Laboratories push liquid samples from a syringe through a small filter before liquid chromatography.
We want our own single-use syringe filter, sold non-sterile by the hundred.

1. Volume is 5 million a year. Factory cost is at most 0.10 euro each, filter media included.
2. It holds back particles above 0.22 µm, and nothing may pass round the filter medium. Wetted with water, it must hold back air at 2 bar.
3. Samples are up to 10 ml of water, buffer or dilute alcohol, and some are cloudy. The filter is used dry from the jar, without pre-wetting.
4. Working filter area is at least 0.8 cm². The free room beside the media, ports not counted, is at most 40 µl.
5. Users push with up to 75 N on a 10 ml syringe of 14.5 mm bore, at up to 45 °C. There must be no leak, and no burst at twice that pressure.
6. The inlet takes lock and slip syringes to ISO 80369-7. The socket is 4.198 to 4.298 mm at 0.75 mm depth, tapers 6% on diameter and is at least 7.5 mm deep. The lugs are 7.73 to 7.83 mm across, right-hand, two-start, lead 5 mm. The hub is at most 6.73 mm for 5.5 mm from its mouth.
7. The outlet is a male slip cone to the same standard: 3.970 to 4.072 mm at 0.75 mm from the tip, same taper, at least 7.5 mm long. It must enter a vial's 6 mm mouth.
8. Gloved fingers tighten the lock to 80 to 120 N mm. The lock bears a 35 N pull and the slip joint 25 N.
9. Our packing chute takes 19 mm across and 21 mm long.
10. Some users autoclave it once, unloaded, at 121 °C for 20 minutes.
11. This grade's colour is yellow, but nothing coloured may touch the sample.
12. We make plastic laboratory ware, with moulding, welding, printing, automated assembly and a toolroom. Outside suppliers cover films, filter media, nonwovens, rubber, adhesives, machined and pressed metal, and packaging.

---

**What a thumb does to the housing**

A 14.5 mm bore has 165 mm², so 75 N makes 0.45 MPa, or 4.5 bar. I design for 5.2 bar, which takes 86 N, and for 50 °C. The ports add a 35 N pull on the lock lugs, 25 N on the outlet cone and 120 N mm of tightening torque.

**How much membrane to buy**

Membrane is paid for by area, so the cost target asks for the smallest disc that does the work. An area of 0.8 cm² needs an open diameter of 10.1 mm. I take a 13 mm disc with 11 mm open, which gives 0.95 cm².

The seal, housing and rim add 4.2 mm to the disc's diameter. A 25 mm disc would therefore make a filter 29 mm across, too wide for the chute. The largest disc that fits 19 mm is 14.8 mm, and it uses 30% more membrane for area that nobody asked for.

The membrane is hydrophilic PVDF, 0.12 mm thick. Untreated PTFE would need wetting with alcohol first. PES would also serve, but PVDF tolerates more solvents if a user strays from the list. For cloudy samples, a glass microfibre disc of 11.6 by 0.3 mm lies upstream and catches the coarse particles.

**Sealing a sheet 0.12 mm thick**

A rubber ring would be one more piece to buy and place, and one more material in the sample. Instead, a narrow bead on the inlet half, 12.2 mm in diameter, bears on the membrane and crushes a track in it from 0.12 to about 0.04 mm.

The prefilter ends inside the bead. If the bead pressed on the glass fibre, sample could run sideways through the fibres and round the membrane's edge. The bead's inner flank, 11.8 mm at its root, centres the prefilter.

A hard stop between the halves could set the crush. However, I expect the moulded heights to scatter by ±0.12 mm together, and the crush is only 0.08 mm. So the halves close to a force of 450 N and meet nowhere else along the axis. Scatter then moves the outlet's plug in the inlet's skirt and leaves the crush alone.

The skirt's bore is 13.2 mm. It lets the membrane float 0.1 mm to each side, and with the bore at its widest the membrane's edge still lies 0.13 mm outside the bead's crest. The disc may be punched no more than that under size.

**Holding the halves against 61 N**

At 5.2 bar, the 117 mm² inside the bead push the halves apart with 61 N.

- **Press fit alone:** the plug is 0.1 mm tight in the skirt, but over the tolerances this ranges from 0.01 to 0.22 mm. At the low end there is hardly any grip.
- **Ultrasonic welding:** the vibration can break the glass fibres.
- **Adhesive:** it needs curing, and it could reach a sample bound for chromatography.

I mould a third piece, a C-shaped rim, round the closed halves. It fuses with both. Its thinner lip, 0.6 mm, carries the 61 N in shear over 25 mm², which is 2.4 MPa; its bending has yet to be added.

The melt also helps to close the seal. Packed at 10 MPa, it presses on the ring between 11 and 13.3 mm, 44 mm², with 440 N while it sets.

The rim also carries the yellow pigment, because the bead and plug keep the sample away from it. It is the grip too: at 17.2 mm across, 120 N mm takes 7 N at each of two fingertips.

**Carrying the membrane and draining it**

The pressure pushes the membrane onto the outlet half. Five ring grooves, 0.6 mm wide and 0.2 mm deep, leave ribs of 0.3 mm between them. Four radial drains lead to a central hole of 1.5 mm. A bridge 0.4 mm wide crosses the hole, which would otherwise be the widest gap. The widest gap left is about 0.85 mm, where drains cross rings.

Upstream, eight spokes 0.15 mm high keep the prefilter off the roof, so that liquid spreads over the whole disc. The free room is about 13 µl on each side.

The outlet disc is 1.5 mm thick, or 1.3 mm under the grooves. As a plain plate held at the bead, 1.3 mm would see about 15 MPa in the middle (1.275 × 0.52 × (6.1/1.3)²). I therefore thicken the disc by 0.45 mm toward the spigot. That leaves 1.75 mm under the grooves there and brings the figure to about 8 MPa. The inlet disc, 1.23 mm thick, sees about 16 MPa by the same sum. At 45 °C, with a yield near 20 MPa, it would collapse at about 12 bar (1.5 × 20 × (1.23/6.1)²).

**Two ports to one standard**

The socket is 4.29 mm at the mouth and 7.58 mm deep, and opens straight into the chamber. The hub is 6.4 mm across. It stands 6.35 mm above its disc, with a 0.4 mm blend at the foot, so it keeps that width for 5.95 mm from the mouth, where 5.5 mm is asked. The rim's face lies 5.55 mm below the mouth, so the syringe's collar has its 5.5 mm as drawn. The 0.05 mm to spare is less than the scatter of the mouldings, and a collar too wide for the rim's opening could touch the rim. The hub must therefore be about 0.2 mm longer, for which the chute has room, and then be tested with real syringes.

Each lug is 3.1 mm wide and 1.14 mm high where it meets the hub. In shear, 35 N over two lugs gives 5 MPa.

The spigot is 3.96 mm at the tip with a 2.1 mm bore. The section there is 8.9 mm², so 25 N gives 2.8 MPa.

**One plastic, three mouldings**

All three pieces are medical polypropylene. It bears 121 °C, water and alcohol, it is cheap, and like fuses with like. Polycarbonate also bears the heat, but it costs more and alcohol can crack it under stress. At 5 million a year, injection moulding in many cavities is the plain choice.

- **Outlet half:** a straight pull, parted at the plug's foot. No seam runs along the cone or the plug.
- **Inlet half:** two slides free the lugs, and one seamless pin forms the socket. The gate is on the disc's edge, where the rim buries its mark.
- **Rim:** moulded round the closed halves and parted at its crown. The steel shuts on flat faces of both discs, and must be sprung on one side because their distance scatters. The wall falls 0.2 mm from the crown to each face, which serves as draft.

Both filter discs are bought punched.

**Closing order**

1. Stand the inlet half socket down.
2. Lay the prefilter inside the bead, then the membrane inside the skirt.
3. Press in the outlet half to 450 N. The four pieces now hold together.
4. Put them in the rim's mould as one insert and mould the rim.

**Against the brief**

| Need | Verdict |
|---|---|
| Cost of 0.10 euro | Not costed: media prices and cycle times are still needed. The small membrane, the single plastic and the lack of a seal ring serve it |
| 0.22 µm, no bypass, air held at 2 bar | To be tested |
| 10 ml, cloudy samples, used dry | To be tested |
| Area of 0.8 cm² | Met, 0.95 |
| Free room of 40 µl | Met, about 26 |
| No leak at 75 N and 45 °C | To be tested |
| No burst at twice the pressure | To be tested. I estimate collapse at about 12 bar at 45 °C, against 9 asked |
| Inlet sizes | Met: socket 4.210 to 4.285 mm over its tolerance; hub 6.4 for 5.95 mm. The lugs, 7.78, must be held to ±0.05. The socket's depth, 7.58, and the collar's room above the rim, 5.55 as drawn, can fall short of 7.5 and 5.5 by scatter until the hub is longer, and are to be tested |
| Outlet sizes | Met, but with nothing to spare at the lower limit: 3.970 to 4.045 mm over its tolerance, 7.9 long; under 4.5 across over that length, so it enters 6 mm |
| Tightening torque, pulls of 35 and 25 N | To be tested. The lugs' 5 MPa leaves out the pull from tightening, which needs its own sum |
| 19 by 21 mm | Met, 17.2 by 18.7 |
| Autoclaving | Polypropylene bears it; the seal afterwards is to be tested |
| Yellow, away from the sample | Colour met. The sample stays off the rim as long as bead and plug seal, which is to be tested |

The weak spots are these:

- **Seal preload.** Friction of the plug takes an unknown share of the closing force, and autoclaving may relax the rest. I estimate that the halves could then part by 0.014 mm at 23 °C and 0.026 mm at 50 °C under pressure. The seal would rest on the membrane's spring-back. This is the first thing to test. If it leaks, the discs and the rim's lips must be thicker.
- **Small syringes.** The same thumb makes more pressure in a narrower bore: on a 1 ml syringe of 4.7 mm, 75 N makes 43 bar, which could burst the filter in the user's face. We therefore print on the label of each jar: "Use only syringes of 10 ml or larger. A smaller syringe can burst the filter." Someone may still ignore it, so the hazard stays open. The buyer must say which syringes are at hand, and the housing needs a safe way to fail.
- **Suction.** Drawing backward lifts the membrane off its ribs and may tear it. The label must forbid it too.
- **Air.** A wet membrane blocks air below its bubble point, so the last drops cannot easily be blown out.

design.py (build123d, millimetres) builds the pieces and their assembly, and ends with product, the parts list, where each made piece names the folder of its shop programs. Its other words: bodies: what moves as one, the first standing still; joins: how the copies of a body hold; order: each copy with the way it comes from, and how far; stands: false if it is held, hung or bolted down; yearly: how many are made in a year; spec: the ratings, loads, sizes and flows of such a product; tolerances: datums, sizes and fits that matter, by piece.

FILE: design.py
from math import cos, radians, sin, tan

from build123d import *


# Each piece is built about the filter's axis Z, inlet up, with z = 0 in the middle of the rim.
# Rim
RIM_D, RIM_H, RIM_R = 17.2, 4.7, 0.6
CROWN = 0.2  # the outer wall falls by this from its middle to each face
OPENING_D, BEVEL_D, BEVEL_H, BEVEL_R = 11, 11.9, 0.6, 0.3  # the same on the outlet side

# Media: 0.95 cm2 of working area. The prefilter ends inside the bead that seals the membrane.
MEMBRANE_D, MEMBRANE_T, PREFILTER_D, PREFILTER_T, OPEN_D = 13, 0.12, 11.6, 0.3, 11
BEAD_D, BEAD_W, BEAD_R = 12.2, 0.4, 0.1
# The bead crushes a track in the membrane solid. The halves are closed by force and bottom nowhere else,
# so it bears whatever their heights; it gives by SQUEEZE, as it springs and its narrow crest flattens.
TRACK_T, SQUEEZE = 0.04, 0.03
PINCH = 0.1  # the inlet's land stands this far into the prefilter's edge

# Both halves: the outlet's plug is pressed into the inlet's skirt until the bead bears on the membrane
INLET_FACE_Z = 1.55
OUTLET_FACE_Z, OUTLET_LAND_Z = BEVEL_H - RIM_H / 2, -0.25
SKIRT_D, SKIRT_LAP, HALF_R = 14.6, 0.8, 0.3
SEAT_D = MEMBRANE_D + 0.2  # the skirt's bore centres the membrane and grips the plug, so it has no draft
PRESS, PLUG_H, PLUG_LEAD, LEAD_ANGLE = 0.1, 1, 0.3, 30  # the plug's foot, with parting line and gate, stays outside the skirt
PLUG_D = SEAT_D + PRESS
PLUG_Z, SKIRT_Z = OUTLET_LAND_Z - PLUG_H, OUTLET_LAND_Z - SKIRT_LAP
BEAD_Z, INLET_LAND_Z = OUTLET_LAND_Z + TRACK_T - SQUEEZE, OUTLET_LAND_Z + MEMBRANE_T + PREFILTER_T - PINCH
DRAFT, RIB_DRAFT, CORNER_R = 2, 10, 0.15
LUER_TAPER = 0.06  # ISO 80369-7, on the diameter

# Inlet: female Luer lock, ISO 80369-7
MOUTH_Z, MOUTH_D, HUB_D, HUB_BLEND, EDGE_R = 7.9, 4.29, 6.4, 0.4, 0.15
LUG_D, LUG_W, LUG_T, LUG_DEPTH = 7.78, 3.1, 0.5, 0.9  # span, width, crest, its middle below the mouth
LUG_LEAD, LUG_FLANK, LUG_RAMP = 5, 25, 20
RECESS, SPOKES, SPOKE_W, SPOKE_L = 0.25, 8, 0.5, 2.8
ROOF_Z = INLET_LAND_Z + RECESS

# Outlet: male Luer slip, ISO 80369-7
TIP_Z, TIP_D, TIP_R = -10.8, 3.96, 0.25
CONE_D, CONE_H, SPIGOT_BLEND = 9.6, 0.45, 0.8  # the disc thickens toward the spigot, against the pressure
BORE_D, BORE_ROOT_D, HOLE_D, BRIDGE_W, BRIDGE_H = 2.1, 1.9, 1.5, 0.4, 0.6
GROOVES, GROOVE_PITCH, GROOVE_W, GROOVE_H, DRAINS = 5, 0.9, 0.6, 0.2, 4
FLOOR_Z, BRIDGE_Z, ROOT_Z = OUTLET_LAND_Z - GROOVE_H, OUTLET_LAND_Z - BRIDGE_H, OUTLET_FACE_Z - CONE_H

TILT, ROLL, CENTRE_HEIGHT = 36.8, 10, 7.96


def slope(height, angle=DRAFT):
    return height * tan(radians(angle))


def corners(sketch, *points):
    return [sketch.vertices().sort_by_distance(point)[0] for point in points]


def luer_lug():
    """A short piece of a right-hand, two-start thread, with ramped ends."""
    root, crest, span = HUB_D / 2 - 0.2, LUG_D / 2, 90
    rise, base = LUG_LEAD * span / 360, LUG_T + 2 * slope(crest - root, LUG_FLANK)
    z = MOUTH_Z - LUG_DEPTH - rise / 2
    with BuildPart() as lug:
        with BuildSketch(Plane.XZ.rotated((0, 0, -span / 2))) as section:
            Polygon((root, z - base / 2), (crest, z - LUG_T / 2), (crest, z + LUG_T / 2), (root, z + base / 2), align=None)
            fillet(section.vertices().group_by(Axis.X)[-1], EDGE_R)
        sweep(path=Helix(LUG_LEAD, rise, crest, (0, 0, z)).rotate(Axis.Z, -span / 2), is_frenet=True)
        with BuildSketch(Plane.XY.offset(MOUTH_Z)):
            with Locations((HUB_D / 2, 0)):
                Trapezoid(LUG_W + 2 * slope(1, LUG_RAMP), 2, 90 - LUG_RAMP, rotation=-90)
        extrude(amount=-2, mode=Mode.INTERSECT)
    return lug.part


def bead():
    # It seals on the membrane, and its inner flank centres the prefilter
    with BuildPart() as ring:
        with BuildSketch(Plane.XZ) as section:
            with Locations((BEAD_D / 2, (INLET_LAND_Z + BEAD_Z) / 2)):
                Trapezoid(BEAD_W, INLET_LAND_Z - BEAD_Z, 90 - RIB_DRAFT, rotation=180)
            fillet(section.vertices().group_by(Axis.Y)[0], BEAD_R)
        revolve(axis=Axis.Z)
    return ring.part


def make_inlet_half():
    throat = (MOUTH_D - LUER_TAPER * (MOUTH_Z - ROOF_Z)) / 2
    recess = (OPEN_D / 2 - slope(RECESS, RIB_DRAFT), ROOF_Z)
    seat = [(SEAT_D / 2, INLET_LAND_Z), (SEAT_D / 2, SKIRT_Z)]
    end = (SKIRT_D / 2 - slope(INLET_FACE_Z - SKIRT_Z), SKIRT_Z)
    edge, root, mouth = (SKIRT_D / 2, INLET_FACE_Z), (HUB_D / 2, INLET_FACE_Z), (MOUTH_D / 2, MOUTH_Z)
    with BuildPart() as half:
        # Recess, land, skirt, disc, hub and socket
        with BuildSketch(Plane.XZ) as section:
            Polygon((throat, ROOF_Z), recess, (OPEN_D / 2, INLET_LAND_Z), *seat, end, edge, root, (HUB_D / 2, MOUTH_Z), mouth, align=None)
            fillet(corners(section, recess), CORNER_R)
            fillet(corners(section, *seat), BEAD_R)
            fillet(corners(section, edge), HALF_R)
            fillet(corners(section, root), HUB_BLEND)
            fillet(corners(section, mouth), EDGE_R)
        revolve(axis=Axis.Z)
        add(bead())
        # Spokes keep the prefilter off the roof
        with BuildSketch(Plane.XY.offset(ROOF_Z)):
            with PolarLocations((throat + OPEN_D / 2) / 2, SPOKES):
                SlotOverall(SPOKE_L, SPOKE_W)
        extrude(amount=PINCH - RECESS, taper=RIB_DRAFT)
        with PolarLocations(0, 2):
            add(luer_lug())
    return half.part


def groove():
    # Section of the channels under the membrane
    with BuildSketch() as section:
        with Locations((0, FLOOR_Z + GROOVE_H / 2)):
            Trapezoid(GROOVE_W, GROOVE_H, 90 - RIB_DRAFT, rotation=180)
        fillet(section.vertices().group_by(Axis.Y)[0], CORNER_R)
    return section.sketch


def make_outlet_half():
    root = ((TIP_D + LUER_TAPER * (ROOT_Z - TIP_Z)) / 2, ROOT_Z)
    edge = (PLUG_D / 2 - slope(PLUG_Z - OUTLET_FACE_Z), OUTLET_FACE_Z)
    plug = [(PLUG_D / 2, PLUG_Z), (PLUG_D / 2, OUTLET_LAND_Z - PLUG_LEAD), (PLUG_D / 2 - slope(PLUG_LEAD, LEAD_ANGLE), OUTLET_LAND_Z)]
    bore = [(HOLE_D / 2 + slope(BRIDGE_H), OUTLET_LAND_Z), (HOLE_D / 2, BRIDGE_Z), (BORE_ROOT_D / 2, ROOT_Z), (BORE_D / 2, TIP_Z)]
    outermost = (OPEN_D - GROOVE_W) / 2
    with BuildPart() as half:
        # Spigot, disc, plug, land and bore
        with BuildSketch(Plane.XZ) as section:
            Polygon((TIP_D / 2, TIP_Z), root, (CONE_D / 2, OUTLET_FACE_Z), edge, *plug, *bore, align=None)
            fillet(corners(section, (TIP_D / 2, TIP_Z)), TIP_R)
            fillet(corners(section, root), SPIGOT_BLEND)
            fillet(corners(section, edge), HALF_R)
        revolve(axis=Axis.Z)
        # Ring grooves and radial drains; the ribs between them carry the membrane
        with BuildSketch(Plane.XZ):
            with Locations([(outermost - k * GROOVE_PITCH, 0) for k in range(GROOVES)]):
                add(groove())
        revolve(axis=Axis.Z, mode=Mode.SUBTRACT)
        for k in range(DRAINS):
            with BuildSketch(Plane.XZ.rotated((0, 0, k * 360 / DRAINS))):
                add(groove())
            extrude(amount=outermost, mode=Mode.SUBTRACT)
        # A bridge between the drains carries the membrane across the hole
        with BuildSketch(Plane.XZ.rotated((0, 0, 180 / DRAINS))):
            with Locations((0, BRIDGE_Z + BRIDGE_H / 2)):
                Trapezoid(BRIDGE_W + 2 * slope(BRIDGE_H), BRIDGE_H, 90 - DRAFT)
        extrude(amount=BORE_D / 2, both=True)
    return half.part


def rim_section():
    edge, top = RIM_D / 2 - CROWN, RIM_H / 2
    lip = [(edge, top), (BEVEL_D / 2, top), (OPENING_D / 2, top - BEVEL_H)]
    inside = [(OPENING_D / 2, INLET_FACE_Z), (PLUG_D / 2, INLET_FACE_Z), (PLUG_D / 2, PLUG_Z)]
    with BuildSketch() as section:
        with BuildLine():
            ThreePointArc((edge, -top), (RIM_D / 2, 0), (edge, top))
            Polyline(*lip, *inside, *[(r, -z) for r, z in reversed(lip)])
        make_face()
        fillet(corners(section, (edge, top), (edge, -top)), RIM_R)
        fillet(corners(section, (BEVEL_D / 2, top), (BEVEL_D / 2, -top)), BEVEL_R)
    return section.sketch


def make_rim():
    """Moulded round the closed halves: it fuses with both, and sets while its melt presses the bead on the membrane."""
    halves = [make_outlet_half(), make_inlet_half()]
    with BuildPart() as rim:
        with BuildSketch(Plane.XZ):
            add(rim_section())
        revolve(axis=Axis.Z)
        add(halves, mode=Mode.SUBTRACT)
    return rim.part


def make_membrane():
    # A flat disc as bought; drawn with the track that the bead crushes into it
    with BuildPart() as disc:
        with BuildSketch(Plane.XY.offset(OUTLET_LAND_Z)):
            Circle(MEMBRANE_D / 2)
        extrude(amount=MEMBRANE_T)
        add(Pos(0, 0, SQUEEZE) * bead(), mode=Mode.SUBTRACT)
    return disc.part


def make_prefilter():
    # Drawn at its free thickness, so the inlet's land stands PINCH into it
    with BuildPart() as disc:
        with BuildSketch(Plane.XY.offset(OUTLET_LAND_Z + MEMBRANE_T)):
            Circle(PREFILTER_D / 2)
        extrude(amount=PREFILTER_T)
    return disc.part


POSE = Pos(0, 0, CENTRE_HEIGHT) * Rot(0, 90 - TILT, 0) * Rot(0, 0, ROLL)
AXIS = [cos(radians(TILT)), 0, sin(radians(TILT))]


def at(x, y, z):
    return list((POSE * Pos(x, y, z)).position)


if __name__ == "__main__":
    assembly = Compound(children=[
        POSE * make_outlet_half(),  # Outlet half-1
        POSE * make_membrane(),  # Membrane-1
        POSE * make_prefilter(),  # Prefilter-1
        POSE * make_inlet_half(),  # Inlet half-1
        POSE * make_rim(),  # Rim-1
    ])

STACK = ["Inlet half-1", "Prefilter-1", "Membrane-1", "Outlet half-1"]
WORKING_BAR, GRIP = 5.2, at(0, -RIM_D / 2, 0)
TOUCH = round((MOUTH_D - TIP_D) / LUER_TAPER, 1)  # a hub goes this far onto the spigot before the cones meet
WEDGED = TOUCH + 0.4

product = {
    "name": "Syringe filter, PVDF 0.22 um with glass fibre prefilter",
    "yearly": 5000000,
    "pieces": {
        "Outlet half": {"folder": "outlet_half", "material": "PP medical", "finish": "translucent white plastic"},
        "Inlet half": {"folder": "inlet_half", "material": "PP medical", "finish": "translucent white plastic"},
        # The same PP with a yellow pigment
        "Rim": {"folder": "rim", "material": "PP medical", "finish": "#f5e626 plastic"},
        "Membrane": {"bought": "hydrophilic PVDF filter membrane disc 13 x 0.12, 0.22 um", "material": "PVDF", "finish": "white plastic", "grams": 0.01},
        "Prefilter": {"bought": "glass microfibre filter disc 11.6 x 0.3, 1 um", "material": "borosilicate glass fibre felt", "finish": "white felt", "grams": 0.01},
    },
    "bodies": {"filter": [*STACK, "Rim-1"]},
    "joins": [["Outlet half-1", "Inlet half-1", "press"], ["Rim-1", "Inlet half-1", "overmould"], ["Rim-1", "Outlet half-1", "overmould"]],
    # The inlet half stands socket down, takes both discs and is closed off the press, to a force of 450 N; it goes to the rim's mould as one insert.
    "order": [{"group": "insert", "steps": [{"put": STACK[:1]}, *({"put": [copy], "from": [-v for v in AXIS], "travel": 5} for copy in STACK[1:])]},
              {"put": ["@insert"]}, {"put": ["Rim-1"], "from": AXIS, "travel": 12}],
    "tolerances": {  # the halves seat by bead and land; the cones keep within ISO 80369-7's limits for semi-rigid material
        "Inlet half": {"datums": [[BEAD_D / 2, 0, BEAD_Z]],
                       "features": [{"at": [SEAT_D / 2, 0, SKIRT_Z + SKIRT_LAP / 2], "size": [-0.06, 0.045]},
                                    {"at": [MOUTH_D / 2 - LUER_TAPER, 0, MOUTH_Z - 2], "size": [-0.035, 0.04], "ra": 0.4}]},
        "Outlet half": {"datums": [[BEAD_D / 2, 0, OUTLET_LAND_Z]],
                        "features": [{"at": [PLUG_D / 2, 0, SKIRT_Z + SKIRT_LAP / 2], "size": [-0.045, 0.06]},
                                     {"at": [TIP_D / 2 + LUER_TAPER, 0, TIP_Z + 2], "size": [-0.035, 0.04], "ra": 0.4}]},
    },
    "stands": False,  # in use it hangs on a syringe
    "spec": {
        "mates": [["Inlet half-1", "luer female lock"], ["Outlet half-1", "luer male"]],
        "wetted": STACK,  # bead and plug keep the liquid from the pigmented rim
        "meets": ["water", "ethanol", "autoclave"], "grams": 1,
        "range_c": [4, 121], "bar": WORKING_BAR,  # the pressure holds to 50 C; 121 C is borne unloaded
        "flows": [{"of": "water", "bar": WORKING_BAR, "in": at(0, 0, MOUTH_Z - 1), "out": at(0, 0, TIP_Z + 1)}],
        "loads": [{"in": "Inlet half-1", "bar": WORKING_BAR}, {"in": "Outlet half-1", "bar": WORKING_BAR},
                  {"on": "Inlet half-1", "newtons": 35, "way": AXIS, "at": at(LUG_D / 2, 0, MOUTH_Z - LUG_DEPTH)},
                  {"on": "Outlet half-1", "newtons": 25, "way": AXIS, "at": at(TIP_D / 2, 0, TIP_Z + 1)}],
        "acts": [
            {"act": "lift", "mate": "bench", "from": 0, "to": 50, "grip": "Rim-1", "at": GRIP,
             "by": ["weight"], "curve": [[0, 0.01], [50, 0.01]], "source": "worked"},
            {"act": "luer lock on", "mate": "luer lock syringe", "from": 0, "to": 180, "grip": "Rim-1", "at": GRIP, "hold": "syringe barrel",
             "by": ["lugs in the syringe's collar", "wedging cones"], "curve": [[0, 0], [10, 3], [120, 5], [150, 45], [180, 100]], "source": "worked; the peak is the usual tightening torque"},
            {"act": "luer slip on", "mate": "needle hub", "from": 0, "to": WEDGED, "grip": "Rim-1", "at": GRIP, "hold": "needle hub",
             "by": ["wedging cones"], "curve": [[0, 0], [TOUCH, 0.3], [WEDGED, 29]], "source": "worked: 0.024 of interference in a PP hub 6 across, friction 0.2"},
            {"act": "syringe plunger", "mate": "10 ml syringe", "from": 0, "to": 60, "grip": "syringe plunger", "hold": "syringe barrel",
             "by": ["back pressure"], "curve": [[0, 0], [1, 8], [3, 22], [30, 32], [60, 55]], "source": "worked: 1 to 3 bar on a bore of 14.5, and 5 N of friction"},
            {"act": "luer slip off", "mate": "needle hub", "from": WEDGED, "to": 0, "grip": "Rim-1", "at": GRIP, "hold": "needle hub",
             "by": ["wedging cones"], "curve": [[WEDGED, 0], [WEDGED - 0.05, 24], [TOUCH, 0.3], [0, 0]], "source": "estimated; the peak is the pull that ISO 80369-7 asks a slip joint to bear"},
            {"act": "luer lock off", "mate": "luer lock syringe", "from": 180, "to": 0, "grip": "Rim-1", "at": GRIP, "hold": "syringe barrel",
             "by": ["lugs in the syringe's collar", "wedging cones"], "curve": [[180, 0], [177, 70], [150, 25], [120, 4], [0, 0]], "source": "estimated at 0.7 of the tightening torque"},
        ],
    },
}
